Hello,

We fit out commercial gyms and want a seated shoulder press machine that is loaded with weight plates. Our customers have free-weight areas full of plates and little floor left. We expect to build 200 a year.

Each hand must work on its own, so that members can train one side or both. The hands should start at least 500 mm apart, from middle to middle, rise at least 500 mm and come closer together on the way up, but the grips must never come nearer than 50 mm to each other. The hand should feel at least 0.6 of the plates' weight. Grips should be 28 to 36 mm thick.

Users weigh up to 150 kg, and each side takes up to 80 kg of plates with the standard 30 mm bore. Another 80 kg a side should hang on the machine as spares. The grips must start at shoulder height for people whose shoulders are 560 to 640 mm above the seat. Setting the seat should take no more than 60 N. The back support should tilt by at least 4 degrees.

At rest and unloaded it may take up 1.6 m by 1.2 m of floor and stand 1.6 m high. It must weigh under 100 kg, as it is carried in by hand. Floors are concrete and may be drilled for M10 anchors.

It stands indoors, is used all day, and is wiped down with disinfectant. Gym staff will not grease anything.

It should cost us no more than EUR 900 to build. Our works saws, bends, machines, laser-cuts, welds, paints and upholsters. Local suppliers do castings, forgings, plating, grinding, springs, rubber and plastic mouldings, and we buy standard parts from catalogues.

Regards,
Purchasing

## Design

**What the brief loads**

- 80 kg of plates weighs 785 N. Each hand works against about 0.7 of that, 545 N, plus half the arm, some 40 N, so I rate each grip at 600 N.
- The seat carries the user and the reaction of both hands: 1,470 + 2 × 585 = 2.6 kN.
- One side may be loaded alone, so the frame must take a sideways moment.

**Getting 500 mm of rise from a low machine**

1. **Two levers, hinged behind the user.** Vertical guides would need about 650 mm of ground shaft for each carriage, usually in pairs, with eight bushes in all. Two levers need two 96 mm axles and four bushes, which should cost less. Levers hung from above lose too: the grips reach 1.66 m, so their axles would stand above the 1.6 m limit.

2. **Hand at 720 mm, plates at 500 mm from the axle.** The hand feels 500/720 = 0.69 of the plates. The arm rests 15.5° below level and swings 50°, so the grip rises 720 × (sin 34.5° + sin 15.5°) × cos 18° = 571 mm. A 500 mm lever would need 67° for 500 mm of rise.

3. **Axles splayed 18° and tilted 18°, outer ends high.** With splay alone, each hand would move in by only about 30 mm. With the tilt it moves in by about 207 mm, and the grips go from 552 to 138 mm apart. The loading horn is parallel to the axle, so it keeps its 18° upward slope through the whole swing and holds the plates on.

**A pivot nobody greases**

4. **Oil-filled bronze bushes on a fixed axle.** Each hub holds two flanged 25 x 32 x 25 bushes. Plates outboard and hand inboard roll the arm with about 270 N·m. Over 71 mm between bush centres that is 3.8 kN, or 6 MPa on 25 x 25 mm; a 600 N push against the top stop makes it about 8 MPa. Ball bearings cost more and can be dented when an arm is set down hard. Two M12 bolts clamp the 12 mm links onto the axle's ends, and the flanges take side thrust with 0.4 mm of end play.

**Both ends of the swing**

5. **A rubber rest below.** The bumper sits 95 mm from the axle, just ahead of the links. A full horn puts about 4.2 kN on it, or 1.7 MPa over 54 x 46 mm. It is a rest, not a buffer for dropped arms. Yet tired members will let go: from the top the plates fall 571 × 500/720 = 397 mm and bring 785 × 0.397 = 311 J, which even the bumper's whole 10 mm could only stop with 31 kN or more. Before release, each arm therefore needs a damper with a longer stroke, which must still let the empty arm settle on the bumper, since 1 mm there moves the grip by 720/95 = 7.6 mm. Its force on the stop leg and fork must be worked out and drop-tested; it will add some weight and cost. The model still lacks this damper.

6. **A steel stop above.** The handles would meet at about 56°. A 10 mm lever on the hub lands on a 16 mm pin at 50°, with the handles 63 mm apart. A 600 N push puts 600 × 720/112.5 = 3.8 kN on the pin.

**Seat and back on one post**

7. **The seat hangs on the backrest post.** A separate seat pillar would be another weldment on the base, and the angle between seat and back would change with each tilt. Here both swing together about a hinge on the front foot. The price is a heavier post: 80 x 40 with a 5 mm wall, because the seat's tie pulls on the middle of its wide face. Bending stress in such a wall falls with the square of its thickness.

8. **Seat travel of 125 mm in six holes.** At rest the grips are at about 1,086 mm. The seat's middle goes from 428 to 550 mm, or from 411 to 535 mm with the back upright. Shoulders from 551 to 658 mm above the seat are therefore covered at every backrest angle.

9. **Two like pull pins.** One locks the seat post and one the backrest's slider, whose 100 mm of travel tilts the back by 5°. The seat pin carries 2.5 kN on 77 mm², or 33 MPa in shear. Its spring gives 14 N at rest and about 31 N when pulled 10 mm. A grip under the seat's centre of gravity lets the user lift it without cocking the post.

**A frame under 100 kg**

10. **Flat-oval base, round column.** The base is 150 x 50 x 3 tube and the column 101.6 x 3. With 5 mm walls in both, the machine would gain 16 kg and pass 100 kg. One loaded arm bends the column sideways with 785 × 0.56 = 440 N·m, and its head moves about 1 mm; a 60.3 x 3 tube would move nearly 6 mm.

11. **A 5 mm wall under the forks.** The 120 x 40 cross tube carries both forks on its flat face, so its wall is thicker than the base's.

12. **Horns and pegs of stainless bar.** Plates and disinfectant would soon strip paint there. The horns are 28.6 mm, 1.4 mm under the plates' bore. Both storage pegs are one 25.4 mm bar through the column. With 80 kg at its tip it sees 785 × 279/1,609 = 136 MPa.

**How it is made at 200 a year**

- **Main tubes, fork plates, limit levers and pins:** S355. Tubes are sawn, then drilled or milled where needed. Stock sections need no tooling, but copes must fit closely enough to weld.
- **Links, lugs, ears, most small plates:** S235, laser-cut in a few thicknesses.
- **Handles and seat grip:** CNC-bent, with straight ends for the clamp.
- **Hubs:** thick tube, bored through in one pass after welding so that both bushes line up.
- **Axles and pull pins:** turned from C45 and blackened; the axles are ground.
- **Weldments:** MIG-welded in jigs, then powder-coated with the bores masked.
- **Rubber:** shoes and caps are press-moulded; bumpers and buffers are cut from sheet.
- **Pads:** routed 15 mm plywood, foam and a sewn vinyl cover, stapled on.
- **Bought:** bushes, nylon liners, knobs, plugs, fasteners and chequer plate.

**Order of assembly**

1. Weld the frame, with the links set round a dummy axle. Weld arms, backrest post and seat carrier in their own jigs. Coat everything.
2. Fit peg bar, shoes, caps and treads.
3. Snap in the liners. Fit slider, backrest, seat post, its stop pin and both pull pins.
4. Upholster the pads and screw them on.
5. Bond on the bumpers. Press in the bushes, slide in the axles, lower each arm into its fork and bolt it up. Fit the horns.
6. On site, pull off the shoes, bolt the feet down on 4 mm packers through the open tube ends, and refit the shoes.

**Check against the brief**

- **Size at rest:** met, 1,385 x 1,050 x 1,395 mm (limit 1,600 x 1,200 x 1,600) with the back reclined; about 1,080 mm long with it upright.
- **Mass:** met as drawn, 85 kg against 100 kg; the dampers must weigh under 15 kg.
- **Grip path:** met. Each arm has its own axle. Hands 552 mm apart at the start (500 needed), 571 mm of rise (500), 63 mm between handles at the top stop (50).
- **Hand load:** met, 0.69 of the plates against 0.6.
- **Grip thickness:** met, 31.75 mm, within 28 to 36 mm.
- **Shoulder range:** met, 551 to 658 mm for 560 to 640 mm.
- **Back tilt:** met, 5° against 4°.
- **Seat setting force:** not yet shown against 60 N. The pin needs 31 N; lifting is estimated at 46 N, to be tested.
- **150 kg user, 80 kg a side, 80 kg of spares a side:** missed for a dropped arm, which puts 31 kN or more on the bumper; otherwise not shown for all-day use: weld fatigue is to be worked out, then the machine tested under load.
- **No greasing:** the bushes need none, but their life is not shown. They are unsealed, and must be tested at 8 MPa.
- **Disinfectant:** open. Blackened screws and pull pins would rust and must be plated or stainless; the vinyl is to be checked with the cleaner used.
- **Cost:** not costed; this must be done, dampers included, before release. Levers, stock tube, laser-cut plate and plain bushes serve it.

Weak spots still open:

- The full horn rating holds only with the feet bolted down. Standing free with nobody seated, one arm may carry an estimated 55 kg more than the other before a 10° tilt would tip the machine, and must not be dropped. The buyer must confirm that every machine will be bolted down; otherwise the feet must be wider.
- Plates hang loosely on the pegs, with 4.6 mm of clearance.
- Many men will meet the top stop before their elbows lock, and tall ones even on the lowest seat. I must ask the buyer whether 571 mm is enough; more needs less tilt.
- Lifted by its front edge, the seat cocks in its short sleeve, which must be longer unless it stays under 60 N there too.

design.py (build123d, millimetres) builds the pieces and their assembly, and ends with product, the parts list, where each made piece names the folder of its shop programs. Its other words: bodies: what moves as one, the first standing still; joins: how the copies of a body hold; joints: a tree, each at 0 in the pose drawn; after: joints that move first; holds_by: the pair that keeps a setting, or hand, or load; stops: copies that meet at the end of a range; loops: pins that close a linkage; springs: their two ends; order: each copy with the way it comes from, and how far; show: about six seconds of the product at work; along: threaded on before the wire is fixed; seat: steadied by a rider; carries: the load of its use; yearly: how many are made in a year; spec: the ratings, loads, sizes and flows of such a product. Part 1 of 2:

FILE: design.py
"""Plate-loaded seated shoulder press with two converging arms, a reclining backrest and a rising seat."""
from math import asin, atan2, cos, degrees, hypot, radians, sin, sqrt, tan

from build123d import *

# Tube sections: width, height, wall, corner radius
BASE = (150, 50, 3, 25)
CROSS = (120, 40, 5, 20)  # its heavy wall takes the twist of the forks
ARM = (100, 40, 3, 20)
BRACE = (80, 40, 3, 6)
POST = (80, 40, 5, 8)  # its heavy wall carries the seat's tie on the middle of its wide face
BRACKET = (40, 40, 2, 4)  # this and the next three slide in one another: precision tube, EN 10305-5
SLIDER = (30, 30, 4, 6)
SEAT_POST = (38.1, 38.1, 4.8, 7)  # its 3/16 inch wall takes the thrust of the seat's rib
SLEEVE = (50.8, 50.8, 3, 6)
THIN_PLATE, PLATE, THICK_PLATE = 5, 6, 10
FIT = 0.2  # play of a piece that is welded or slipped into a hole
VENT_D = 6  # lets the air out of closed tubes
M8_CLEAR, M10_CLEAR, M12_CLEAR = 9, 11, 13
SIDES = (-1, 1)

# Base and column
REAR_FOOT_L, FRONT_FOOT_L, FOOT_SPAN = 816, 700, 686
SHOE_WALL, SHOE_DEPTH = 4, 56
ANCHOR_D, ANCHOR_IN = 12, 70  # for M10 floor bolts on 4 mm packers, tightened through the open ends before the shoes go on
BASE_Z = SHOE_WALL + BASE[1] / 2
BASE_TOP = SHOE_WALL + BASE[1]
FLANK_X = (FOOT_SPAN - BASE[0] + BASE[1]) / 2  # from the middle of the spine to the axis of a foot's round flank
SPINE_L = 2 * (FLANK_X - 12)  # its flat walls stop short of a feather edge and leave a vee for the weld
TREAD_L, TREAD_W, TREAD_T, TREAD_R = 220, 108, 1.5, 6
TREAD_X = FRONT_FOOT_L / 2 - SHOE_DEPTH - 1 - TREAD_L / 2
TREAD_CELL, RIB_PITCH, RIB_L, RIB_W, RIB_H = 45, 8, 38, 4, 1  # rolled five-bar chequer plate, EN 1386
COLUMN_D, COLUMN_WALL, COLUMN_L = 101.6, 3, 1148
COLUMN_Z = SHOE_WALL + 2  # it passes through the rear foot and is welded to both walls
HEAD_D = COLUMN_D - 2 * COLUMN_WALL - FIT  # a plate, flush in the column's mouth, shuts the root of the weld under the cross tube's round flanks
BRACE_REACH, BRACE_ANGLE = 270, 45
PEG_Z, PEG_D, PEG_L = 730, 25.4, 710  # one solid 1 inch bar makes both pegs; plates with the standard 30 mm bore hang loosely on it
PEG_HOLE, PEG_HOLE_L, DIMPLE_D, DIMPLE_DEPTH = 12, 14, 8.5, 2  # for the end plugs and the tips of the set screws
PEG_SLEEVE_D, PEG_SLEEVE_HOLE, PEG_SLEEVE_BORE, PEG_SLEEVE_L, SET_SCREW_X = 45, 45.25, 26, 152, 66
BUFFER_D, BUFFER_T = 52, 12
CROSS_L = 690
CROSS_Z = COLUMN_Z + COLUMN_L + CROSS[1] / 2
FORK_Z = CROSS_Z + CROSS[1] / 2 + THICK_PLATE
CAP_H, CAP_DEPTH, CAP_WALL = 8, 12, 2.5
RUBBER_GRIP = 0.8  # interference of soft pieces on and in raw tube
CAP_LAND, CAP_LEAD = 5, 5  # a cap grips on a ring and has a lead-in of this angle

# Pivot forks and arms
PIVOT = (207, -18, 1338)
SPLAY, TILT, DROOP = 18, 18, 15.5
PRESS, SWING = 45, 50  # a lever on the hub meets a pin on the stop leg, and ends the swing before the handles come together
FORK_GAP, LINK_W, LINK_T, LINK_HEAD, LINK_R = 96, 50, 12, 28, 16
FORK_PLATE_L, FORK_PLATE_W, FORK_NOSE, FORK_NOSE_W = 136, 60, 80, 36
STOP_AT, STOP_LEG_W, STOP_L, STOP_W, STOP_R, BUMPER_T = 95, 44, 54, 46, 8, 10
STOP_REAR = STOP_AT - STOP_L / 2
LIMIT_AT, LIMIT_D, LIMIT_L = STOP_REAR + STOP_LEG_W / 2, 16, 32  # the limit pin lies under the stop plate, on the leg's inner face
LEVER_IN, LEVER_R, LEVER_L, LEVER_BACK, LEVER_TOE = 31, 32, 119, 20, 14  # the limit lever hangs between the arm and the inner link
LEVER_SEAT_R, LEVER_SEAT_DEPTH = 9, 1
ARM_TAIL, ARM_REACH = 42, 739
BEARING_BORE, BEARING_D, BEARING_L, BEARING_FLANGE, BEARING_LIP = 25, 32, 25, 39, 3.5  # flanged bronze bush, ISO 2795
BEARING_TIGHT, END_PLAY = 0.05, 0.4
HUB_D, HUB_L = 44.45, FORK_GAP - 2 * BEARING_LIP - END_PLAY
AXLE_D, AXLE_TAP = BEARING_BORE - 0.04, 24  # the axle fills the fork, and two M12 bolts draw the links onto its ends
AXLE_WASHER_T, BOLT_AF, BOLT_HEAD, BOLT_CAP_D, BOLT_CAP_H = 2.5, 18, 7.5, 24, 12
END_WASHER_D, END_WASHER_T, END_GAP, END_TAP = 25, 4, 0.5, 20  # the horn ends short of its washer, so that the screw clamps
HORN_AT, HORN_L, HORN_TIP_R = 500, 340, 4
HORN_PILOT, HORN_PILOT_HOLE, HORN_PILOT_L = 20, 20.25, ARM[2] - END_GAP  # bears in the arm's inner wall
HORN_D = 28.575  # 1 1/8 inch bar, for weight plates with the standard 30 mm bore
BOSS_D, BOSS_H, BOSS_SPIGOT, BOSS_BORE = 48, 10, 38, 28.9
HANDLE_AT, HANDLE_D, HANDLE_WALL, HANDLE_R = 691, 31.75, 3, 95
HANDLE_RAKE, HANDLE_BEND, HANDLE_ROOT, HANDLE_GRIP = 20, 75, 82, 77
HANDLE_IN, COVER_D = 50, 25.1  # it passes through both walls and is welded to each; outside it is mitred, shut by a disc and ground flush
HANDLE_SLOT = (35.5, HANDLE_D + FIT)

# Backrest: heights are along the post, from its hinge
HINGE_Y, HINGE_Z, LEAN = -641, 88, 14
POST_FOOT, POST_L = 20, 1160
BUSH_D, BUSH_HOLE, BUSH_BORE, BUSH_L = 20, 20.25, 10.4, 90
LUG_W, LUG_H, LUG_GAP = 48, 70, BUSH_L + 0.6
TAB_L, TAB_W, TAB_HOLES, TAB_AT = 180, 50, 140, (400, 1000)
BRACKET_Z, BRACKET_RISE, BRACKET_END, BACK_PIN_AT = 1122, 5, 308, 293
GUSSET = [(COLUMN_D / 2, 1062), (126, 1078), (150, 1078), (250, 1100), (130, 1101), (COLUMN_D / 2, 1085)]
OVERRUN = 1.5  # both settings run past their last holes, so that the pull pins drop in on the way back
SLIDER_L, SLIDER_NOSE, BACK_TRAVEL, GUIDE_AT, GUIDE_HEAD = 275, 14, 100, 90, 13  # the head of an M8 screw runs in the guide slot
GUIDE_SLOT, GUIDE_MIDDLE = (BACK_TRAVEL + OVERRUN + GUIDE_HEAD, GUIDE_HEAD + 1), GUIDE_AT + (BACK_TRAVEL + OVERRUN) / 2
EAR_OUT, EAR_W, EAR_R, EAR_SLOT, EAR_SLOT_W = 24, 50, 15, 20, 10.6
EAR_GAP = SLIDER[0] + 1

# Snap-in liners of the sliding tubes; the slit passes the tube's seam and takes up its tolerance
SEAT_LINER_L, SLIDER_LINER_L, LINER_LIP, LINER_SLIT = 30, 60, 3, 12
LINER_FIT, LINER_PLAY, STUD_D, STUD_HOLE = 0.6, 0.8, 8, 8.5

# Seat
SEAT_OUT, SEAT_AT, SEAT_DIP, SEAT_POST_L = 131, 246, 3, 270
SLEEVE_AT, SLEEVE_L, SEAT_TRAVEL = 128, 90, 125
SEAT_PIN_AT = SLEEVE_AT + SLEEVE_L / 2  # on the right side, clear of the falling seat
STOP_PIN_D, STOP_PIN_L = 8, 50
SEAT_STOP_AT = SLEEVE_AT - LINER_LIP - SEAT_TRAVEL - OVERRUN - STOP_PIN_D / 2
TIE_AT, TIE_L = SLEEVE_AT + SLEEVE_L / 2, SEAT_OUT - POST[1] / 2 - SLEEVE[1] / 2
TIE = (40, 80, 3, 6)
SEAT_PLATE_W, SEAT_PLATE_L, SEAT_PLATE_BACK, SEAT_HOLES = 170, 230, 24, (130, 160)
SEAT_RIB_L = 150
LIFT_AT, LIFT_W, LIFT_DROP, LIFT_D, LIFT_R = 100, 120, 60, 12, 20  # a grip under the seat's centre of gravity, where lifting doesn't cock the post

# Pull pins, measured out from the tube that carries them
PIN_D, PIN_HOLE, PIN_PITCH, PIN_STROKE, PIN_REACH = 9.9, 10.5, 25, 10, 13
FIRST_HOLE = 12  # wider, so that the pin always drops in where the setting rests on its stop
BARREL_D, BARREL_L, BARREL_BORE, BARREL_FLOOR, BARREL_GUIDE, BARREL_TAP = 25, 48, 14.5, 6, 10.2, 22
NUT_AF, NUT_H, NUT_THREAD, NUT_PITCH, NUT_IN, NUT_BORE = 22, 4, 16, 1.5, 19, 8.4
COLLAR_D, COLLAR_T, STEM_D, STEM_TOP, STEM_THREAD = 14, 3, 8, 65, 14
SPRING_D, SPRING_WIRE, SPRING_COILS, SPRING_FREE = 13, 1.1, 5, 28
SPRING_Z = BARREL_FLOOR + COLLAR_T
SPRING_L = BARREL_L - NUT_IN - SPRING_Z
KNOB_D, KNOB_H, KNOB_TAP, KNOB_ON = 45, 24, 14, 12

# Pads: one half of each outline, from the end where the border's ends meet, as x, y, corner radius
BACK_PAD = [(158, 0, 50), (158, 432, 100), (118, 602, 350), (156, 764, 150), (156, 920, 55)]
SEAT_PAD = [(156, 39, 45), (156, -267, 45)]
BACK_PAD_AT = 257
BOARD_T, FOAM_T, FOAM_R, VINYL, SKIRT_H, WRAP, SEAM_GAP = 15, 27, 5, 1, 8, 15, 0.2
SEAM_LAP = 10  # face and skirt run on under the border, which is stitched to them
STAPLE_W, STAPLE_L, STAPLE_WIRE, STAPLE_IN = 12.8, 12, (0.65, 0.95), 8
STAPLE_PITCH = 100  # every fourth staple is drawn
FOLD_R = 0.2  # inside radius where the skirt folds onto the back of the board
SEAM_Z = BOARD_T + FOAM_T - FOAM_R - 1
T_NUT_D, T_NUT_L, T_FLANGE_D, T_FLANGE_T, T_SEAT_D = 10, 11, 22, 1.5, 23
BACK_SCREWS = [(side * TAB_HOLES / 2, at - BACK_PAD_AT) for at in TAB_AT for side in SIDES]
SEAT_SCREWS = [(side * SEAT_HOLES[0] / 2, -25 - row * SEAT_HOLES[1]) for row in (0, 1) for side in SIDES]
LOW, HIGH = (Align.CENTER, Align.CENTER, Align.MIN), (Align.CENTER, Align.CENTER, Align.MAX)

# Directions of the right-hand arm
X, Y, UP = Vector(1, 0, 0), Vector(0, 1, 0), Vector(0, 0, 1)
AXIS = Vector(cos(radians(SPLAY)) * cos(radians(TILT)), sin(radians(SPLAY)) * cos(radians(TILT)), sin(radians(TILT)))
AHEAD = Vector(sin(radians(SPLAY)), -cos(radians(SPLAY)), 0)
LINK_UP = AHEAD.cross(AXIS)
ALONG = AHEAD * cos(radians(DROOP)) - LINK_UP * sin(radians(DROOP))
ARM_UP = ALONG.cross(AXIS)
LINK_AT = (FORK_GAP + LINK_T) / 2
INNER_LINK_L, OUTER_LINK_L = ((PIVOT[2] + side * LINK_AT * AXIS.Z - FORK_Z) / LINK_UP.Z for side in SIDES)
STOP_DROP = ARM[0] / 2 + BUMPER_T + 2 * THIN_PLATE
LIMIT_DROP = STOP_DROP + LIMIT_D / 2
LEVER_PIN_Y = LEVER_R - LEVER_SEAT_DEPTH + LIMIT_D / 2  # where the limit pin lies in the lever's seat
LEVER_PIN_X = sqrt(hypot(LIMIT_AT, LIMIT_DROP) ** 2 - LEVER_PIN_Y ** 2)
LEVER_ANGLE = SWING + degrees(atan2(LIMIT_DROP, LIMIT_AT) + atan2(LEVER_PIN_Y, LEVER_PIN_X))

# Frames of the backrest and of its bracket
BACK = Location((0, HINGE_Y, HINGE_Z), (-LEAN, 0, 0))
SEAT = BACK * Location((0, -SEAT_OUT, SEAT_AT), (SEAT_DIP, 0, 0))
POST_UP, POST_FRONT = Vector(0, sin(radians(LEAN)), cos(radians(LEAN))), Vector(0, -cos(radians(LEAN)), sin(radians(LEAN)))
REACH = Vector(0, -cos(radians(BRACKET_RISE)), sin(radians(BRACKET_RISE)))
BRACKET_UP = REACH.cross(X)
BRACKET_FRAME = Plane((0, 0, BRACKET_Z), REACH, BRACKET_UP).location
EYE_OUT = POST[1] / 2 + EAR_OUT
EYE_AT = ((BACK.position - BRACKET_FRAME.position).dot(POST_FRONT) - EYE_OUT) / REACH.dot(POST_FRONT)
EYE = BRACKET_FRAME.position + REACH * EYE_AT
SLIDER_RANGE, SEAT_RANGE = ([0, travel + OVERRUN] for travel in (BACK_TRAVEL, SEAT_TRAVEL))
EYE_HEIGHTS = [sqrt((EYE + REACH * travel - BACK.position).length ** 2 - EYE_OUT ** 2) for travel in SLIDER_RANGE]  # the slider's bolt runs between these in the ears' slots
EAR_AT = round(sum(EYE_HEIGHTS) / 2)


def recline(travel):
    """How far the backrest swings forward as the slider comes out."""
    eye = EYE + REACH * travel - BACK.position
    return LEAN - degrees(atan2(eye.Y, eye.Z) - asin(EYE_OUT / eye.length))


def outline(w, h, r, mode=Mode.ADD):
    """A flat oval or a rounded rectangle in the open sketch."""
    return SlotOverall(w, h, mode=mode) if 2 * r == h else RectangleRounded(w, h, r, mode=mode)


def tube(section, start, end):
    """A length of hollow section along X."""
    w, h, wall, r = section
    with BuildPart() as piece:
        with BuildSketch(Plane.YZ.offset(start)):
            outline(w, h, r)
            outline(w - 2 * wall, h - 2 * wall, r - wall, Mode.SUBTRACT)
        extrude(amount=end - start)
    return piece.part


def ring(outer, bore, length):
    with BuildPart() as piece:
        Cylinder(outer / 2, length, align=LOW)
        Hole(bore / 2)
    return piece.part


def turned(*profile):
    """A piece revolved about Z from its radii and heights."""
    with BuildPart() as piece:
        with BuildSketch(Plane.XZ):
            Polygon(*profile, align=None)
        revolve(axis=Axis.Z)
    return piece.part


def drill(d, depth, *places, way=(0, 0, -1)):
    """Holes in the open part, from each place along the way."""
    with Locations(*[Plane(place, z_dir=way) for place in places]):
        Cylinder(d / 2, depth, align=LOW, mode=Mode.SUBTRACT)


def mitre(at, angle):
    """Saws off the open part beyond X = at, longer toward +Z by the angle."""
    split(bisect_by=Plane((at, 0, 0), z_dir=(-cos(radians(angle)), 0, sin(radians(angle)))))


def cope(angle):
    """Fits the open part, which leaves the column's axis rising by the angle, round the column."""
    Cylinder(COLUMN_D / 2, 400, rotation=(0, angle, 0), mode=Mode.SUBTRACT)


def rounded(corners):
    """A polygon from x, y and corner radius."""
    with BuildSketch() as face:
        Polygon(*[corner[:2] for corner in corners], align=None)
        for x, y, radius in corners:
            if radius:
                fillet(face.vertices().sort_by_distance((x, y, 0))[0], radius)
    return face.sketch


def plate(corners, thickness, d=0, holes=()):
    with BuildPart() as piece:
        extrude(rounded(corners), thickness, dir=UP)
        if holes:
            with Locations(*holes):
                Hole(d / 2)
    return piece.part


def mirrored(half):
    return half + [(-x, y, radius) for x, y, radius in reversed(half)]


# Frame
def anchors(length):
    return [(side * (length / 2 - ANCHOR_IN), 0, -BASE[1] / 2) for side in SIDES]


def cross_foot(length):
    with BuildPart() as foot:
        add(tube(BASE, -length / 2, length / 2))
        drill(ANCHOR_D, BASE[2], *anchors(length), way=UP)
    return foot.part


def make_rear_foot():
    with BuildPart() as foot:
        add(cross_foot(REAR_FOOT_L))
        drill(COLUMN_D + FIT, BASE[1], (0, 0, BASE[1] / 2))
    return foot.part


def make_front_foot():
    return cross_foot(FRONT_FOOT_L)


BRACE_FOOT_X = BRACE_REACH - FOOT_SPAN / 2


def make_spine():
    with BuildPart() as spine:
        add(tube(BASE, -SPINE_L / 2, SPINE_L / 2))
        drill(BASE[1], BASE[0], *[(side * FLANK_X, -BASE[0] / 2, 0) for side in SIDES], way=Y)
        drill(VENT_D, BASE[1], (BRACE_FOOT_X, 0, BASE[1] / 2))
    return spine.part


def make_column():
    with BuildPart() as column:
        add(ring(COLUMN_D, COLUMN_D - 2 * COLUMN_WALL, COLUMN_L))
        drill(PEG_SLEEVE_HOLE, COLUMN_D, (COLUMN_D / 2, 0, PEG_Z - COLUMN_Z), way=(-1, 0, 0))
    return column.part


def make_head_plate():
    return Cylinder(HEAD_D / 2, PLATE, align=LOW)


BRACE_L = BRACE_REACH / cos(radians(BRACE_ANGLE))


def make_brace():
    with BuildPart() as brace:
        add(tube(BRACE, 0, BRACE_L + BRACE[1]))
        mitre(BRACE_L, BRACE_ANGLE)
        cope(-BRACE_ANGLE)
    return brace.part


def make_cross_tube():
    return tube(CROSS, -CROSS_L / 2, CROSS_L / 2)


def make_fork_plate():
    return plate(mirrored([(FORK_NOSE_W / 2, -FORK_NOSE, 10), (FORK_PLATE_L / 2, -FORK_PLATE_W / 2, 5), (FORK_PLATE_L / 2, FORK_PLATE_W / 2, 5)]), THICK_PLATE)


def link(length):
    with BuildPart() as bar:
        with Locations((-LINK_HEAD, 0, 0)):
            Box(LINK_HEAD + length + LINK_T, LINK_W, LINK_T, align=(Align.MIN, Align.CENTER, Align.CENTER))
        fillet(bar.edges().filter_by(Axis.Z).group_by(Axis.X)[0], LINK_R)
        mitre(length, TILT)
        Hole(M12_CLEAR / 2)
    return bar.part


def make_inner_link():
    return link(INNER_LINK_L)


def make_outer_link():
    return link(OUTER_LINK_L)


def make_stop_leg():
    """X runs along the resting arm from its pivot. The leg leans on one edge of its foot, which leaves a vee for the weld."""
    def foot(x):
        return x, (FORK_Z - PIVOT[2] + LINK_T / 2 * AXIS.Z - x * ALONG.Z) / ARM_UP.Z, 0
    rear, front = STOP_REAR, STOP_REAR + STOP_LEG_W
    return plate([foot(rear), foot(front), (front, -STOP_DROP, 0), (rear, -STOP_DROP, 0)], LINK_T)


STOP_OUTLINE = mirrored([(STOP_L / 2, -STOP_W / 2, STOP_R), (STOP_L / 2, STOP_W / 2, STOP_R)])


def make_stop_plate():
    """One carries the bumper; its twin under the arm lands flat on it."""
    return plate(STOP_OUTLINE, THIN_PLATE)


def make_bumper():
    return plate(STOP_OUTLINE, BUMPER_T)


def make_limit_pin():
    return Cylinder(LIMIT_D / 2, LIMIT_L, align=LOW)


def make_bracket():
    with BuildPart() as bracket:
        add(tube(BRACKET, 0, BRACKET_END))
        cope(BRACKET_RISE)
        drill(PIN_HOLE, BRACKET[1] / 2, (BACK_PIN_AT, 0, BRACKET[1] / 2))
        drill(STUD_HOLE, BRACKET[0], (BRACKET_END - SLIDER_LINER_L / 2, -BRACKET[0] / 2, 0), way=Y)
        with BuildSketch(Plane.XZ), Locations((GUIDE_MIDDLE, 0)):
            SlotOverall(*GUIDE_SLOT)
        extrude(amount=-BRACKET[0], mode=Mode.SUBTRACT)
    return bracket.part


def make_gusset():
    def under_bracket(x):
        return x, BRACKET_Z + x * tan(radians(BRACKET_RISE)) - BRACKET[1] / 2 / cos(radians(BRACKET_RISE))
    corners = [*GUSSET[:4], under_bracket(GUSSET[3][0]), under_bracket(GUSSET[4][0]), *GUSSET[4:]]
    return plate([(x, z - BRACKET_Z, 0) for x, z in corners], THICK_PLATE)


def make_hinge_lug():
    return plate(mirrored([(LUG_W / 2, 0, 0), (LUG_W / 2, LUG_H, 12)]), PLATE, M10_CLEAR, [(0, HINGE_Z - BASE_TOP)])


def make_peg_sleeve():
    with BuildPart() as sleeve:
        add(ring(PEG_SLEEVE_D, PEG_SLEEVE_BORE, PEG_SLEEVE_L))
        drill(8, PEG_SLEEVE_D / 2, *[(0, 0, PEG_SLEEVE_L / 2 + side * SET_SCREW_X) for side in SIDES], way=(1, 0, 0))  # M8
    return sleeve.part


def make_peg():
    with BuildPart() as peg:
        Cylinder(PEG_D / 2, PEG_L)
        for side in SIDES:
            drill(PEG_HOLE, PEG_HOLE_L, (0, 0, side * PEG_L / 2), way=UP * -side)
            drill(DIMPLE_D, DIMPLE_DEPTH, (PEG_D / 2, 0, side * SET_SCREW_X), way=-X)
    return peg.part


def make_peg_buffer():
    return ring(BUFFER_D, PEG_D - RUBBER_GRIP, BUFFER_T)


def make_shoe():
    w, h = BASE[:2]
    with BuildPart() as shoe:
        with BuildSketch(Plane.XY.offset(SHOE_WALL + 1)):
            SlotOverall(w + 2 * SHOE_WALL, h + 2 * SHOE_WALL)
        extrude(amount=-SHOE_DEPTH - SHOE_WALL - 1)
        fillet(shoe.edges().group_by(Axis.Z)[-1], SHOE_WALL + 1)
        with BuildSketch():
            SlotOverall(w - RUBBER_GRIP, h - RUBBER_GRIP)
        extrude(amount=-SHOE_DEPTH, mode=Mode.SUBTRACT)
    return shoe.part


def cap(section):
    """A domed, hollow plug for a flat-oval tube."""
    w, h, wall, _ = section
    with BuildPart() as plug:
        with BuildSketch():
            SlotOverall(w, h)
        extrude(amount=CAP_H)
        fillet(plug.edges().group_by(Axis.Z)[-1], CAP_H - 1)
        with BuildSketch():
            SlotOverall(w - 2 * wall + RUBBER_GRIP, h - 2 * wall + RUBBER_GRIP)
        extrude(amount=-CAP_LAND)
        extrude(plug.faces().sort_by(Axis.Z)[0], CAP_DEPTH - CAP_LAND, taper=CAP_LEAD)
        with BuildSketch(Plane.XY.offset(-CAP_DEPTH)):
            SlotOverall(w - 2 * (wall + CAP_WALL - 0.5), h - 2 * (wall + CAP_WALL - 0.5))
        extrude(amount=CAP_DEPTH + CAP_H - CAP_WALL, taper=1.5, mode=Mode.SUBTRACT)
        fillet(plug.faces().filter_by(Plane.XY).sort_by(Axis.Z)[-2].edges(), CAP_WALL)
    return plug.part

def make_cross_cap():
    return cap(CROSS)


def make_arm_cap():
    return cap(ARM)

def make_tread_plate():
    """Groups of five ribs at 45 degrees, turned in turn."""
    step = TREAD_CELL / sqrt(2)
    groups = [Location((column * step, (row + 0.25) * step), 45 if row % 2 else -45) for column in range(-4, 5) for row in range(-2, 3) if (column + row) % 2 == 0]
    with BuildPart() as tread:
        with BuildSketch():
            RectangleRounded(TREAD_L, TREAD_W, TREAD_R)
        extrude(amount=TREAD_T)
        with BuildSketch(Plane.XY.offset(TREAD_T)):
            with Locations(*groups), GridLocations(0, RIB_PITCH, 1, 5):
                Ellipse(RIB_L / 2, RIB_W / 2)
            RectangleRounded(TREAD_L, TREAD_W, TREAD_R, mode=Mode.INTERSECT)
        extrude(amount=RIB_H)
    return tread.part


# Arms: X runs from the pivot to the handle, Z outward along the axle
def handle_x(z):
    """Where the raked handle crosses a level of the arm."""
    return HANDLE_AT + (z + ARM[1] / 2) * tan(radians(HANDLE_RAKE))


HANDLE_SLOTS = [handle_x(side * (ARM[1] - ARM[2]) / 2) for side in SIDES]


def make_arm():
    half = ARM[1] / 2
    with BuildPart() as arm:
        add(tube(ARM, -ARM_TAIL, ARM_REACH))
        drill(HUB_D + FIT, ARM[1], (0, 0, half))
        drill(BOSS_SPIGOT + FIT, half, (HORN_AT, 0, half))
        drill(HORN_PILOT_HOLE, half, (HORN_AT, 0, 0))
        for side, x in zip(SIDES, HANDLE_SLOTS):
            with BuildSketch(), Locations((x, 0)):
                SlotOverall(*HANDLE_SLOT)
            extrude(amount=side * half, mode=Mode.SUBTRACT)
    return arm.part


def make_hub():
    return ring(HUB_D, BEARING_D, HUB_L)


def make_limit_lever():
    """Welded round the hub; a shallow seat at its toe lands on the limit pin."""
    with BuildPart() as lever:
        with BuildSketch() as face:
            Circle(LEVER_R)
            add(rounded([(0, -LEVER_BACK, 0), (LEVER_L, LEVER_R - LEVER_TOE, 8), (LEVER_L, LEVER_R, 1), (0, LEVER_R, 0)]))
            fillet(face.vertices().sort_by(Axis.Y)[0], 10)
            with Locations((LEVER_PIN_X, LEVER_R - LEVER_SEAT_DEPTH + LEVER_SEAT_R)):
                Circle(LEVER_SEAT_R, mode=Mode.SUBTRACT)
            fillet(face.vertices().sort_by_distance((LEVER_PIN_X, LEVER_R, 0))[:2], 1)
        extrude(amount=THICK_PLATE)
        Hole((HUB_D + FIT) / 2)
    return lever.part


def make_axle():
    with BuildPart() as axle:
        Cylinder(AXLE_D / 2, FORK_GAP, align=LOW)
        chamfer(axle.edges().filter_by(GeomType.CIRCLE), 0.5)
        for z, way in ((FORK_GAP, -UP), (0, UP)):
            drill(12, AXLE_TAP, (0, 0, z), way=way)
            drill(10.2, AXLE_TAP + 6, (0, 0, z), way=way)
    return axle.part


BOSS_IN = ARM[1] - ARM[2] - FIT


def make_horn_boss():
    bore, spigot, flange = BOSS_BORE / 2, BOSS_SPIGOT / 2, BOSS_D / 2
    return turned((bore, -BOSS_IN), (spigot, -BOSS_IN), (spigot, 0), (flange, 0), (flange, BOSS_H), (bore, BOSS_H))


def make_horn():
    with BuildPart() as horn:
        Cylinder(HORN_D / 2, HORN_L, align=LOW)
        fillet(horn.edges().sort_by(Axis.Z)[-1], HORN_TIP_R)
        Cylinder(HORN_PILOT / 2, HORN_PILOT_L, align=HIGH)
        drill(10, END_TAP, (0, 0, -HORN_PILOT_L), way=UP)
        drill(8.5, END_TAP + 6, (0, 0, -HORN_PILOT_L), way=UP)
    return horn.part


def make_horn_buffer():
    return ring(BUFFER_D, HORN_D - RUBBER_GRIP, BUFFER_T)


HANDLE_WAY = Vector(-sin(radians(HANDLE_RAKE)), 0, -cos(radians(HANDLE_RAKE)))
GRIP_WAY = HANDLE_WAY.rotate(Axis.Y, -HANDLE_BEND)
HANDLE_START = Vector(HANDLE_AT, 0, -ARM[1] / 2) - HANDLE_WAY * HANDLE_IN
HANDLE_KNEE = HANDLE_R * tan(radians(HANDLE_BEND / 2))
HANDLE_CORNER = HANDLE_START + HANDLE_WAY * (HANDLE_IN + HANDLE_ROOT + HANDLE_KNEE)
HANDLE_TIP = HANDLE_CORNER + GRIP_WAY * (HANDLE_KNEE + HANDLE_GRIP)


def make_handle():
    with BuildPart() as handle:
        with BuildLine():
            FilletPolyline(HANDLE_START, HANDLE_CORNER, HANDLE_TIP, radius=HANDLE_R)
        with BuildSketch(Plane(HANDLE_START, z_dir=HANDLE_WAY)):
            Circle(HANDLE_D / 2)
            Circle(HANDLE_D / 2 - HANDLE_WALL, mode=Mode.SUBTRACT)
        sweep()
        split(bisect_by=Plane.XY.offset(ARM[1] / 2), keep=Keep.BOTTOM)
    return handle.part


def make_handle_cover():
    return Cylinder(COVER_D / 2, THIN_PLATE, align=LOW)


# Backrest and seat: X runs up the posts and the sleeve, Z to the front
def make_back_post():
    with BuildPart() as post:
        add(tube(POST, -POST_FOOT, POST_L - POST_FOOT))
        drill(BUSH_HOLE, POST[0], (0, POST[0] / 2, 0), way=(0, -1, 0))
        drill(VENT_D, POST[1] / 2, (TIE_AT, 0, POST[1] / 2))
    return post.part


def make_hinge_bush():
    return ring(BUSH_D, BUSH_BORE, BUSH_L)


def make_pad_tab():
    return plate(mirrored([(TAB_L / 2, -TAB_W / 2, 10), (TAB_L / 2, TAB_W / 2, 10)]), PLATE, M8_CLEAR, [(-TAB_HOLES / 2, 0), (TAB_HOLES / 2, 0)])


def make_ear():
    with BuildPart() as ear:
        with BuildSketch():
            add(rounded(mirrored([(EAR_W / 2, 0, 0), (EAR_W / 2, EAR_OUT + EAR_R - 1, EAR_R)])))
            with Locations((0, EAR_OUT)):
                SlotCenterToCenter(EAR_SLOT, EAR_SLOT_W, mode=Mode.SUBTRACT)
        extrude(amount=PLATE)
    return ear.part


def pin_holes(first, travel):
    """Place and size of each hole for a pull pin."""
    return [(first - k * PIN_PITCH, PIN_HOLE if k else FIRST_HOLE) for k in range(travel // PIN_PITCH + 1)]


def make_slider():
    half = SLIDER[0] / 2
    with BuildPart() as slider:
        add(tube(SLIDER, EYE_AT + SLIDER_NOSE - SLIDER_L, EYE_AT + SLIDER_NOSE))
        for x, d in pin_holes(BACK_PIN_AT, BACK_TRAVEL):
            drill(d, half, (x, 0, half))
        drill(BUSH_BORE, 2 * half, (EYE_AT, half, 0), way=(0, -1, 0))
        drill(8, half, (GUIDE_AT, half, 0), way=(0, -1, 0))  # M8
    return slider.part


def make_tie():
    return tube(TIE, 0, TIE_L)


SLEEVE_STUDS = (SEAT_LINER_L / 2, SLEEVE_L - SEAT_LINER_L / 2)


def make_seat_sleeve():
    half = SLEEVE[0] / 2
    with BuildPart() as sleeve:
        add(tube(SLEEVE, 0, SLEEVE_L))
        drill(PIN_HOLE, half, (SEAT_PIN_AT - SLEEVE_AT, -half, 0), way=Y)
        drill(STUD_HOLE, 2 * half, *[(x, -half, 0) for x in SLEEVE_STUDS], way=Y)
    return sleeve.part


def make_seat_post():
    half = SEAT_POST[0] / 2
    with BuildPart() as post:
        add(tube(SEAT_POST, SEAT_AT - SEAT_POST_L, SEAT_AT + half))
        mitre(SEAT_AT, -SEAT_DIP)
        for x, d in pin_holes(SEAT_PIN_AT, SEAT_TRAVEL):
            drill(d, half, (x, -half, 0), way=Y)
        drill(STOP_PIN_D, 2 * half, (SEAT_STOP_AT, -half, 0), way=Y)
    return post.part


def make_seat_plate():
    return plate(mirrored([(SEAT_PLATE_W / 2, SEAT_PLATE_BACK - SEAT_PLATE_L, 15), (SEAT_PLATE_W / 2, SEAT_PLATE_BACK, 15)]), PLATE, M8_CLEAR, SEAT_SCREWS)


def make_seat_rib():
    """At the lowest setting its heel passes the liner's slit and stands on the steel of the sleeve."""
    root, foot, dip = SEAT_POST[1] / 2, SLEEVE_AT + SLEEVE_L - SEAT_AT, tan(radians(SEAT_DIP))
    tip = root + SEAT_RIB_L
    return plate([(root, -root * dip, 0), (root, foot, 0), (root + 20, foot, 0), (tip, -tip * dip - 8, 0), (tip, -tip * dip, 0)], PLATE)


def make_seat_grip():
    half = LIFT_W / 2
    with BuildPart() as grip:
        with BuildLine():
            FilletPolyline((-half, 0, 0), (-half, 0, -LIFT_DROP), (half, 0, -LIFT_DROP), (half, 0, 0), radius=LIFT_R)
        with BuildSketch(), Locations((-half, 0)):
            Circle(LIFT_D / 2)
        sweep()
    return grip.part


# Pull pins
def make_barrel():
    with BuildPart() as barrel:
        add(ring(BARREL_D, BARREL_GUIDE, BARREL_L))
        drill(BARREL_BORE, BARREL_L - BARREL_FLOOR, (0, 0, BARREL_L))
        drill(NUT_THREAD, BARREL_TAP, (0, 0, BARREL_L))
    return barrel.part


NUT_RELIEF = (13.7, 3)


def make_barrel_nut():
    with BuildPart() as nut:
        with BuildSketch():
            RegularPolygon(NUT_AF / 2, 6, major_radius=False)
        extrude(amount=NUT_H)
        thread, relief, width = NUT_THREAD / 2, NUT_RELIEF[0] / 2, NUT_RELIEF[1]
        add(turned((0, 0), (relief, 0), (relief, -width), (thread, -width), (thread, 1 - NUT_IN), (thread - 1, -NUT_IN), (0, -NUT_IN)))
        Hole(NUT_BORE / 2)
    return nut.part


PIN_SHOULDER = BARREL_L - NUT_IN - PIN_STROKE


def make_pull_pin():
    nose, collar, stem = PIN_D / 2, COLLAR_D / 2, STEM_D / 2
    return turned((0, -PIN_REACH), (nose - 1, -PIN_REACH), (nose, 1 - PIN_REACH), (nose, BARREL_FLOOR), (collar, BARREL_FLOOR), (collar, SPRING_Z),
                  (nose, SPRING_Z), (nose, PIN_SHOULDER), (stem, PIN_SHOULDER), (stem, STEM_TOP - 1), (stem - 1, STEM_TOP), (0, STEM_TOP))


def make_pin_spring():
    return ring(SPRING_D, SPRING_D - 2 * SPRING_WIRE, SPRING_L)


# Pads: the back of the board lies on Z = 0; the cover is sewn from a face, a border and a skirt
def pad_layer(half, inset, bottom, top, edge=0):
    with BuildPart() as layer:
        with BuildSketch(Plane.XY.offset(bottom)):
            add(rounded(mirrored(half)))
            if inset:
                offset(amount=-inset)
        extrude(amount=top - bottom, dir=UP)
        if edge:
            fillet(layer.edges().group_by(Axis.Z)[-1], edge)
    return layer.part


def board(half, screws):
    with BuildPart() as piece:
        add(pad_layer(half, VINYL, 0, BOARD_T))
        with Locations(*[(x, y, BOARD_T) for x, y in screws]):
            CounterBoreHole(T_NUT_D / 2, T_SEAT_D / 2, T_FLANGE_T)
    return piece.part


def foam(half):
    return pad_layer(half, VINYL, BOARD_T, BOARD_T + FOAM_T, FOAM_R)


def face(half):
    with BuildPart() as panel:
        add(pad_layer(half, 0, SEAM_Z - SEAM_LAP, BOARD_T + FOAM_T + VINYL, FOAM_R + VINYL))
        add(foam(half), mode=Mode.SUBTRACT)
    return panel.part


def border(half):
    with BuildPart() as strip:
        add(pad_layer(half, -VINYL, SKIRT_H, SEAM_Z))
        add(pad_layer(half, 0, 0, SEAM_Z), mode=Mode.SUBTRACT)
        with Locations((0, half[0][1])):
            Box(SEAM_GAP, 4 * VINYL, SEAM_Z, align=LOW, mode=Mode.SUBTRACT)
    return strip.part


def skirt(half):
    with BuildPart() as panel:
        add(pad_layer(half, 0, -VINYL, SKIRT_H + SEAM_LAP))
        fillet(panel.edges().group_by(Axis.Z)[0], VINYL + FOLD_R)
        add([pad_layer(half, VINYL, 0, SKIRT_H + SEAM_LAP), pad_layer(half, WRAP, -VINYL, 0)], mode=Mode.SUBTRACT)
    return panel.part


def make_back_board():
    return board(BACK_PAD, BACK_SCREWS)


def make_back_foam():
    return foam(BACK_PAD)


def make_back_face():
    return face(BACK_PAD)


def make_back_border():
    return border(BACK_PAD)


def make_back_skirt():
    return skirt(BACK_PAD)


def make_seat_board():
    return board(SEAT_PAD, SEAT_SCREWS)


def make_seat_foam():
    return foam(SEAT_PAD)


def make_seat_face():
    return face(SEAT_PAD)


def make_seat_border():
    return border(SEAT_PAD)


def make_seat_skirt():
    return skirt(SEAT_PAD)


# Bought parts
def button_screw(d, length):
    head = 0.55 * d
    with BuildPart() as screw:
        Cylinder(0.875 * d, head, align=LOW)
        fillet(screw.edges().sort_by(Axis.Z)[-1], 0.47 * d)
        Cylinder(d / 2, length, align=HIGH)
        with BuildSketch(Plane.XY.offset(head)):
            RegularPolygon(0.3 * d, 6, major_radius=False)
        extrude(amount=-head / 2, mode=Mode.SUBTRACT)
    return screw.part


def make_axle_bolt():
    with BuildPart() as bolt:
        with BuildSketch():
            RegularPolygon(BOLT_AF / 2, 6, major_radius=False)
        extrude(amount=BOLT_HEAD)
        Cylinder(6, 35, align=HIGH)
    return bolt.part


def make_guide_screw():
    with BuildPart() as screw:
        Cylinder(GUIDE_HEAD / 2, 8, align=LOW)
        Cylinder(4, 10, align=HIGH)
        with BuildSketch(Plane.XY.offset(8)):
            RegularPolygon(3, 6, major_radius=False)
        extrude(amount=-4, mode=Mode.SUBTRACT)
    return screw.part


def make_pivot_bush():
    bore, seat, flange, end = BEARING_BORE / 2, (BEARING_D + BEARING_TIGHT) / 2, BEARING_FLANGE / 2, BEARING_LIP - BEARING_L
    return turned((bore, end), (seat, end), (seat, 0), (flange, 0), (flange, BEARING_LIP), (bore, BEARING_LIP))


def liner(outer, inner, length):
    """Squeezed at its slit, it goes into the outer tube and its two studs snap out; the inner tube then keeps them there."""
    w, _, wall, r = outer
    neck, bore = w - 2 * wall - LINER_FIT, inner[0] + LINER_PLAY
    with BuildPart() as bush:
        with Locations((0, 0, -length / 2)):
            Cylinder(STUD_D / 2, w - 1, rotation=(90, 0, 0))
        chamfer(bush.edges().filter_by(GeomType.CIRCLE), 0.5)
        for size, radius, amount in ((w, r, LINER_LIP), (neck, r - wall, -length)):
            with BuildSketch():
                RectangleRounded(size, size, radius)
            extrude(amount=amount)
        with BuildSketch():
            RectangleRounded(bore, bore, inner[3] - 1)
            Rectangle(w, LINER_SLIT, align=(Align.MIN, Align.CENTER))
        extrude(amount=length, both=True, mode=Mode.SUBTRACT)
    return bush.part


def make_staple():
    thick, wide = STAPLE_WIRE
    with BuildPart() as staple:
        with Locations((0, 0, -thick)):
            Box(STAPLE_W, wide, STAPLE_L, align=LOW)
        Box(STAPLE_W - 2 * thick, wide, STAPLE_L, align=LOW, mode=Mode.SUBTRACT)
    return staple.part


def make_lock_nut():
    with BuildPart() as nut:
        with BuildSketch():
            RegularPolygon(8, 6, major_radius=False)
        extrude(amount=8.4)
        Cylinder(7.5, 11.4, align=LOW)
        Hole(5)
    return nut.part


def make_seat_stop_pin():
    return ring(STOP_PIN_D, STOP_PIN_D - 3, STOP_PIN_L)  # a slotted spring pin, drawn as fitted and without its slot


def make_t_nut():
    barrel, flange = T_NUT_D / 2, T_FLANGE_D / 2
    return turned((4, -T_NUT_L), (barrel, -T_NUT_L), (barrel, 0), (flange, 0), (flange, T_FLANGE_T), (4, T_FLANGE_T))  # without its four prongs


PLUG_GRIP = 0.09  # the bought plugs hold by fins that fold in the tube; they are drawn as a plain, tight neck


def round_plug(d, bore):
    with BuildPart() as plug:
        Cylinder(d / 2, 6, align=LOW)
        fillet(plug.edges().sort_by(Axis.Z)[-1], 5)
        Cylinder((bore + PLUG_GRIP) / 2, 12, align=HIGH)
        drill(bore - 4, 14, (0, 0, -12), way=UP)
    return plug.part


def square_plug(section):
    w, h, wall, r = section
    with BuildPart() as plug:
        for inset, length, mode in ((0, 3, Mode.ADD), (wall - PLUG_GRIP / 2, -8, Mode.ADD), (wall + 2, -8, Mode.SUBTRACT)):
            with BuildSketch():
                RectangleRounded(w - 2 * inset, h - 2 * inset, r - inset)
            extrude(amount=length, mode=mode)
    return plug.part


def make_bolt_cap():
    with BuildPart() as dome:
        Cylinder(BOLT_CAP_D / 2, BOLT_CAP_H, align=LOW)
        fillet(dome.edges().sort_by(Axis.Z)[-1], BOLT_HEAD)
        with BuildSketch():
            RegularPolygon((BOLT_AF - PLUG_GRIP) / 2, 6, major_radius=False)
        extrude(amount=BOLT_HEAD, mode=Mode.SUBTRACT)
    return dome.part


def make_knob():
    with BuildPart() as knob:
        with Locations((0, 0, KNOB_H)):
            Cylinder(KNOB_D / 2, 21, align=HIGH)
        fillet(knob.edges().filter_by(GeomType.CIRCLE), 10)
        Cylinder(9, KNOB_H / 2, align=LOW)
        drill(STEM_D, KNOB_TAP, (0, 0, 0), way=UP)
    return knob.part


# Places
def frame(origin, x_dir, z_dir):
    return Plane(origin, x_dir, z_dir).location


def sided(v, side):
    return Vector(side * v.X, v.Y, v.Z)


def pair(origin, x_dir, z_dir):
    """A place on the right, and its twin on the left."""
    return [frame(*(sided(Vector(v), side) for v in (origin, x_dir, z_dir))) for side in SIDES]


def on_post(y, z=0):
    return BACK * frame((0, y, z), UP, -Y)


def staples(half):
    """Places round the back of a board."""
    row = rounded(mirrored(half)).face().outer_wire().offset_2d(-STAPLE_IN)
    count = round(row.length / STAPLE_PITCH)
    return [frame(row @ (k / count) - UP * VINYL, row % (k / count), UP) for k in range(count)]


FLIP = Rot(180, 0, 0)
ARMS, LINKS, STOPS = pair(PIVOT, ALONG, AXIS), pair(PIVOT, -LINK_UP, AXIS), pair(Vector(PIVOT) + ALONG * STOP_AT - ARM_UP * STOP_DROP, ALONG, ARM_UP)
STOP_PLANES = [place * Rot(90, 0, 0) * Pos(0, 0, -LINK_T / 2) for place in pair(PIVOT, ALONG, ARM_UP)]
LIMIT_PINS = pair(Vector(PIVOT) + ALONG * LIMIT_AT - ARM_UP * LIMIT_DROP - AXIS * LINK_T / 2, ALONG, -AXIS)
LIMIT_LEVERS = [place * Rot(90, 0, -LEVER_ANGLE) * Pos(0, 0, -THICK_PLATE / 2) for place in pair(Vector(PIVOT) - AXIS * LEVER_IN, ALONG, ARM_UP)]
PEGS = pair((0, 0, PEG_Z), Y, X)
FORK_MIDDLE = Vector(PIVOT) - LINK_UP * (INNER_LINK_L + OUTER_LINK_L) / 2 - UP * THICK_PLATE

PINS = [BRACKET_FRAME * Pos(BACK_PIN_AT, 0, BRACKET[1] / 2), BACK * frame((SLEEVE[0] / 2, -SEAT_OUT, SEAT_PIN_AT), UP, X)]
BACK_FACE = BACK * frame((0, -POST[1] / 2 - PLATE, BACK_PAD_AT), X, -Y)
SEAT_FACE = SEAT * Pos(0, 0, PLATE)
PAD_SCREWS = [BACK_FACE * Pos(at) for at in BACK_SCREWS] + [SEAT_FACE * Pos(at) for at in SEAT_SCREWS]
BACK_STAPLES, SEAT_STAPLES = staples(BACK_PAD), staples(SEAT_PAD)
PIVOT_ENDS = [arm * turn for arm in ARMS for turn in (FLIP, Location())]
AXLE_ENDS = [end * Pos(0, 0, FORK_GAP / 2 + LINK_T) for end in PIVOT_ENDS]
HORN_ENDS = [arm * Pos(HORN_AT, 0, -ARM[1] / 2) * FLIP for arm in ARMS]
HINGE_ENDS = pair((LUG_GAP / 2 + PLATE, HINGE_Y, HINGE_Z), Y, X)
EYE_ENDS = pair(EYE + X * (EAR_GAP / 2 + PLATE + 0.2), Y, X)  # the lock nut is set to leave the ears free
WASHER_T = 2

if __name__ == "__main__":
    def copies(piece, places, shift=Location()):
        return [place * shift * piece for place in places]

    assembly = Compound(children=[
        frame((0, 0, BASE_Z), X, UP) * make_rear_foot(),  # Rear foot-1
        frame((0, -FOOT_SPAN, BASE_Z), X, UP) * make_front_foot(),  # Front foot-1
        frame((0, -FOOT_SPAN / 2, BASE_Z), -Y, UP) * make_spine(),  # Spine-1
        Pos(0, 0, COLUMN_Z) * make_column(),  # Column-1
        Pos(0, 0, COLUMN_Z + COLUMN_L - PLATE) * make_head_plate(),  # Head plate-1
        frame((0, 0, BASE_TOP + BRACE_REACH * tan(radians(BRACE_ANGLE))), -Y, UP) * Rot(0, BRACE_ANGLE, 0) * make_brace(),  # Brace-1
        Pos(0, 0, CROSS_Z) * make_cross_tube(),  # Cross tube-1
        *copies(make_fork_plate(), pair(FORK_MIDDLE, AHEAD, UP), Rot(0, 0, 90)),  # Fork plate
        *copies(make_inner_link(), LINKS, Pos(0, 0, -LINK_AT)),  # Inner link
        *copies(make_outer_link(), LINKS, Pos(0, 0, LINK_AT)),  # Outer link
        *copies(make_stop_leg(), STOP_PLANES),  # Stop leg
        *copies(make_stop_plate(), [stop * Pos(0, 0, z) for z in (0, THIN_PLATE + BUMPER_T) for stop in STOPS]),  # Stop plate
        *copies(make_bumper(), STOPS, Pos(0, 0, THIN_PLATE)),  # Bumper
        *copies(make_limit_pin(), LIMIT_PINS),  # Limit pin
        BRACKET_FRAME * make_bracket(),  # Bracket-1
        frame((THICK_PLATE / 2, 0, BRACKET_Z), -Y, -X) * make_gusset(),  # Gusset-1
        *copies(make_hinge_lug(), [frame((x, HINGE_Y, BASE_TOP), Y, X) for x in (-LUG_GAP / 2 - PLATE, LUG_GAP / 2)]),  # Hinge lug
        frame((-PEG_SLEEVE_L / 2, 0, PEG_Z), Y, X) * make_peg_sleeve(),  # Peg sleeve-1
        PEGS[1] * make_peg(),  # Peg-1
        *copies(make_peg_buffer(), PEGS, Pos(0, 0, PEG_SLEEVE_L / 2)),  # Peg buffer
        *copies(round_plug(PEG_D, PEG_HOLE), PEGS, Pos(0, 0, PEG_L / 2)),  # Peg plug
        *copies(Cylinder(4, 10, align=HIGH), pair((SET_SCREW_X, PEG_D / 2 - DIMPLE_DEPTH + 10, PEG_Z), X, Y)),  # Set screw
        *copies(make_shoe(), pair((REAR_FOOT_L / 2, 0, BASE_Z), Y, X) + pair((FRONT_FOOT_L / 2, -FOOT_SPAN, BASE_Z), Y, X)),  # Shoe
        *copies(make_cross_cap(), pair((CROSS_L / 2, 0, CROSS_Z), Y, X)),  # Cross cap
        *copies(make_tread_plate(), [Pos(side * TREAD_X, -FOOT_SPAN, BASE_TOP) for side in SIDES]),  # Tread plate
        *copies(make_arm(), ARMS),  # Arm
        *copies(make_hub(), ARMS, Pos(0, 0, -HUB_L / 2)),  # Hub
        *copies(make_limit_lever(), LIMIT_LEVERS),  # Limit lever
        *copies(make_horn_boss(), ARMS, Pos(HORN_AT, 0, ARM[1] / 2)),  # Horn boss
        *copies(make_handle(), ARMS),  # Handle
        *copies(make_handle_cover(), ARMS, Pos(handle_x((ARM[1] - THIN_PLATE) / 2), 0, ARM[1] / 2 - THIN_PLATE)),  # Handle cover
        *copies(round_plug(HANDLE_D, HANDLE_D - 2 * HANDLE_WALL), ARMS, frame(HANDLE_TIP, Y, GRIP_WAY)),  # Handle plug
        *copies(make_arm_cap(), [arm * frame(X * at, Y, X * at) for arm in ARMS for at in (-ARM_TAIL, ARM_REACH)]),  # Arm cap
        *copies(make_horn(), ARMS, Pos(HORN_AT, 0, ARM[2] - ARM[1] / 2)),  # Horn
        *copies(make_horn_buffer(), ARMS, Pos(HORN_AT, 0, ARM[1] / 2 + BOSS_H)),  # Horn buffer
        *copies(make_pivot_bush(), PIVOT_ENDS, Pos(0, 0, HUB_L / 2)),  # Pivot bush
        *copies(make_axle(), ARMS, Pos(0, 0, -FORK_GAP / 2)),  # Axle
        *copies(ring(24, M12_CLEAR, AXLE_WASHER_T), AXLE_ENDS),  # Axle washer
        *copies(make_axle_bolt(), AXLE_ENDS, Pos(0, 0, AXLE_WASHER_T)),  # Axle bolt
        *copies(make_bolt_cap(), AXLE_ENDS, Pos(0, 0, AXLE_WASHER_T)),  # Bolt cap
        *copies(ring(20, 10.5, WASHER_T), HINGE_ENDS + EYE_ENDS),  # Washer
        *copies(ring(END_WASHER_D, 10.5, END_WASHER_T), HORN_ENDS),  # End washer
        *copies(button_screw(10, 20), HORN_ENDS, Pos(0, 0, END_WASHER_T)),  # Arm screw
        HINGE_ENDS[0] * Pos(0, 0, WASHER_T) * button_screw(10, 120),  # Hinge bolt-1
        EYE_ENDS[0] * Pos(0, 0, WASHER_T) * button_screw(10, 60),  # Slider bolt-1
        *copies(make_lock_nut(), [HINGE_ENDS[1], EYE_ENDS[1]], Pos(0, 0, WASHER_T)),  # Lock nut
        on_post(0) * make_back_post(),  # Back post-1
        frame((-BUSH_L / 2, HINGE_Y, HINGE_Z), Y, X) * make_hinge_bush(),  # Hinge bush-1
        *copies(make_pad_tab(), [BACK * frame((0, -POST[1] / 2, at), X, -Y) for at in TAB_AT]),  # Pad tab
        *copies(make_ear(), [BACK * frame((x, POST[1] / 2, EAR_AT), -UP, X) for x in (-EAR_GAP / 2 - PLATE, EAR_GAP / 2)]),  # Ear
        BACK * Pos(0, 0, POST_L - POST_FOOT) * square_plug(POST),  # Post plug-1
        BRACKET_FRAME * make_slider(),  # Slider-1
        BACK * frame((0, -POST[1] / 2, TIE_AT), -Y, UP) * make_tie(),  # Tie-1
        on_post(-SEAT_OUT, SLEEVE_AT) * make_seat_sleeve(),  # Seat sleeve-1
        *copies(liner(SLEEVE, SEAT_POST, SEAT_LINER_L), [BACK * frame((0, -SEAT_OUT, SEAT_PIN_AT + side * SLEEVE_L / 2), -Y, UP * side) for side in SIDES]),  # Liner
        BRACKET_FRAME * frame((BRACKET_END, 0, 0), UP, X) * liner(BRACKET, SLIDER, SLIDER_LINER_L),  # Slider liner-1
        on_post(-SEAT_OUT) * make_seat_post(),  # Seat post-1
        BACK * Pos(0, -SEAT_OUT, SEAT_AT - SEAT_POST_L) * FLIP * square_plug(SEAT_POST),  # Seat post plug-1
        SEAT * make_seat_plate(),  # Seat plate-1
        BACK * frame((PLATE / 2, -SEAT_OUT, SEAT_AT), -Y, -X) * make_seat_rib(),  # Seat rib-1
        SEAT * Pos(0, -LIFT_AT) * make_seat_grip(),  # Seat grip-1
        BRACKET_FRAME * frame((GUIDE_AT, SLIDER[0] / 2, 0), X, Y) * make_guide_screw(),  # Guide screw-1
        BACK * frame((-STOP_PIN_L / 2, -SEAT_OUT, SEAT_STOP_AT), Y, X) * make_seat_stop_pin(),  # Seat stop pin-1
        *copies(make_barrel(), PINS),  # Barrel
        *copies(make_barrel_nut(), PINS, Pos(0, 0, BARREL_L)),  # Barrel nut
        *copies(make_pull_pin(), PINS),  # Pull pin
        *copies(make_pin_spring(), PINS, Pos(0, 0, SPRING_Z)),  # Pin spring
        *copies(make_knob(), PINS, Pos(0, 0, STEM_TOP - KNOB_ON)),  # Knob
        BACK_FACE * make_back_board(),  # Back board-1
        BACK_FACE * make_back_foam(),  # Back foam-1
        BACK_FACE * make_back_face(),  # Back face-1
        BACK_FACE * make_back_border(),  # Back border-1
        BACK_FACE * make_back_skirt(),  # Back skirt-1
        SEAT_FACE * make_seat_board(),  # Seat board-1
        SEAT_FACE * make_seat_foam(),  # Seat foam-1
        SEAT_FACE * make_seat_face(),  # Seat face-1
        SEAT_FACE * make_seat_border(),  # Seat border-1
        SEAT_FACE * make_seat_skirt(),  # Seat skirt-1
        *copies(make_staple(), [BACK_FACE * at for at in BACK_STAPLES] + [SEAT_FACE * at for at in SEAT_STAPLES]),  # Staple
        *copies(make_t_nut(), PAD_SCREWS, Pos(0, 0, BOARD_T - T_FLANGE_T)),  # T-nut
        *copies(button_screw(8, 20), PAD_SCREWS, Pos(0, 0, -PLATE) * FLIP),  # Pad screw
    ])


def made(material, finish, *names):
    return {name: {"folder": name.lower().replace(" ", "_"), "material": material, "finish": finish} for name in names}


def thread(male, d, pitch, start, end):
    return {"threads": [{"male": male, "d": d, "pitch": pitch, "from": [0, 0, start], "to": [0, 0, end]}]}


def plug(size):
    return {"bought": f"ribbed tube insert {size}", "material": "LDPE", "finish": "black plastic"}


def named(piece, *numbers):
    return [f"{piece}-{n}" for n in numbers]


def put(copies, way, travel):
    return {"put": copies.split(", "), "from": way, "travel": travel}


PAINT = "#171a24 paint"
pieces = {
    **made("structural steel S355", PAINT, "Rear foot", "Front foot", "Spine", "Column", "Brace", "Cross tube", "Fork plate", "Stop plate", "Arm", "Handle", "Back post", "Tie", "Seat sleeve", "Seat post",
           "Limit pin", "Limit lever"),
    **made("mild steel S235", PAINT, "Inner link", "Outer link", "Stop leg", "Head plate", "Handle cover", "Bracket", "Gusset", "Hinge lug", "Peg sleeve", "Hub", "Horn boss",
           "Hinge bush", "Pad tab", "Ear", "Seat plate", "Seat rib", "Seat grip", "Barrel"),
    **made("mild steel S235", "zinc steel", "Slider"),
    **made("steel C45", "blackened steel", "Axle", "Pull pin"),
    **made("free-cutting steel 11SMnPb30", "blackened steel", "Barrel nut"),
    **made("stainless steel 304", "stainless steel", "Horn", "Peg"),
    **made("spring steel", "blackened steel", "Pin spring"),
    **made("rubber", "black rubber", "Shoe", "Bumper", "Peg buffer", "Horn buffer", "Arm cap", "Cross cap"),
    **made("plywood", "plywood", "Back board", "Seat board"),
    **made("foam", "grey foam", "Back foam", "Seat foam"),
    **made("fabric", "#0e0e0e plastic", "Back face", "Seat face", "Back skirt", "Seat skirt"),  # the covers are fabric-backed vinyl
    **made("fabric", "#f2dc12 plastic", "Back border", "Seat border"),
    "Pivot bush": {"bought": "flanged oil-filled bush ISO 2795, 25 x 32 x 25", "material": "sintered bronze", "finish": "bronze"},
    "Tread plate": {"bought": "five-bar chequer plate EN 1386, 1.5 mm, cut to size", "material": "aluminium 5052-H32", "finish": "aluminium"},
    **{name: {"bought": f"snap-in telescopic tube bush {size}", "material": "PA6", "finish": "black plastic"} for name, size in (("Liner", "50.8 to 38.1"), ("Slider liner", "40 to 30"))},
    **{name: {"bought": size, "finish": "blackened steel"} for name, size in {
        "Arm screw": "ISO7380 M10x20", "Hinge bolt": "ISO7380 M10x120", "Slider bolt": "ISO7380 M10x60", "Pad screw": "ISO7380 M8x20", "Guide screw": "ISO4762 M8x10",
        "Axle bolt": "ISO4017 M12x35", "Axle washer": "ISO7089 M12", "Set screw": "ISO4026 M8x10", "Washer": "ISO7089 M10", "Lock nut": "ISO7040 M10"}.items()},
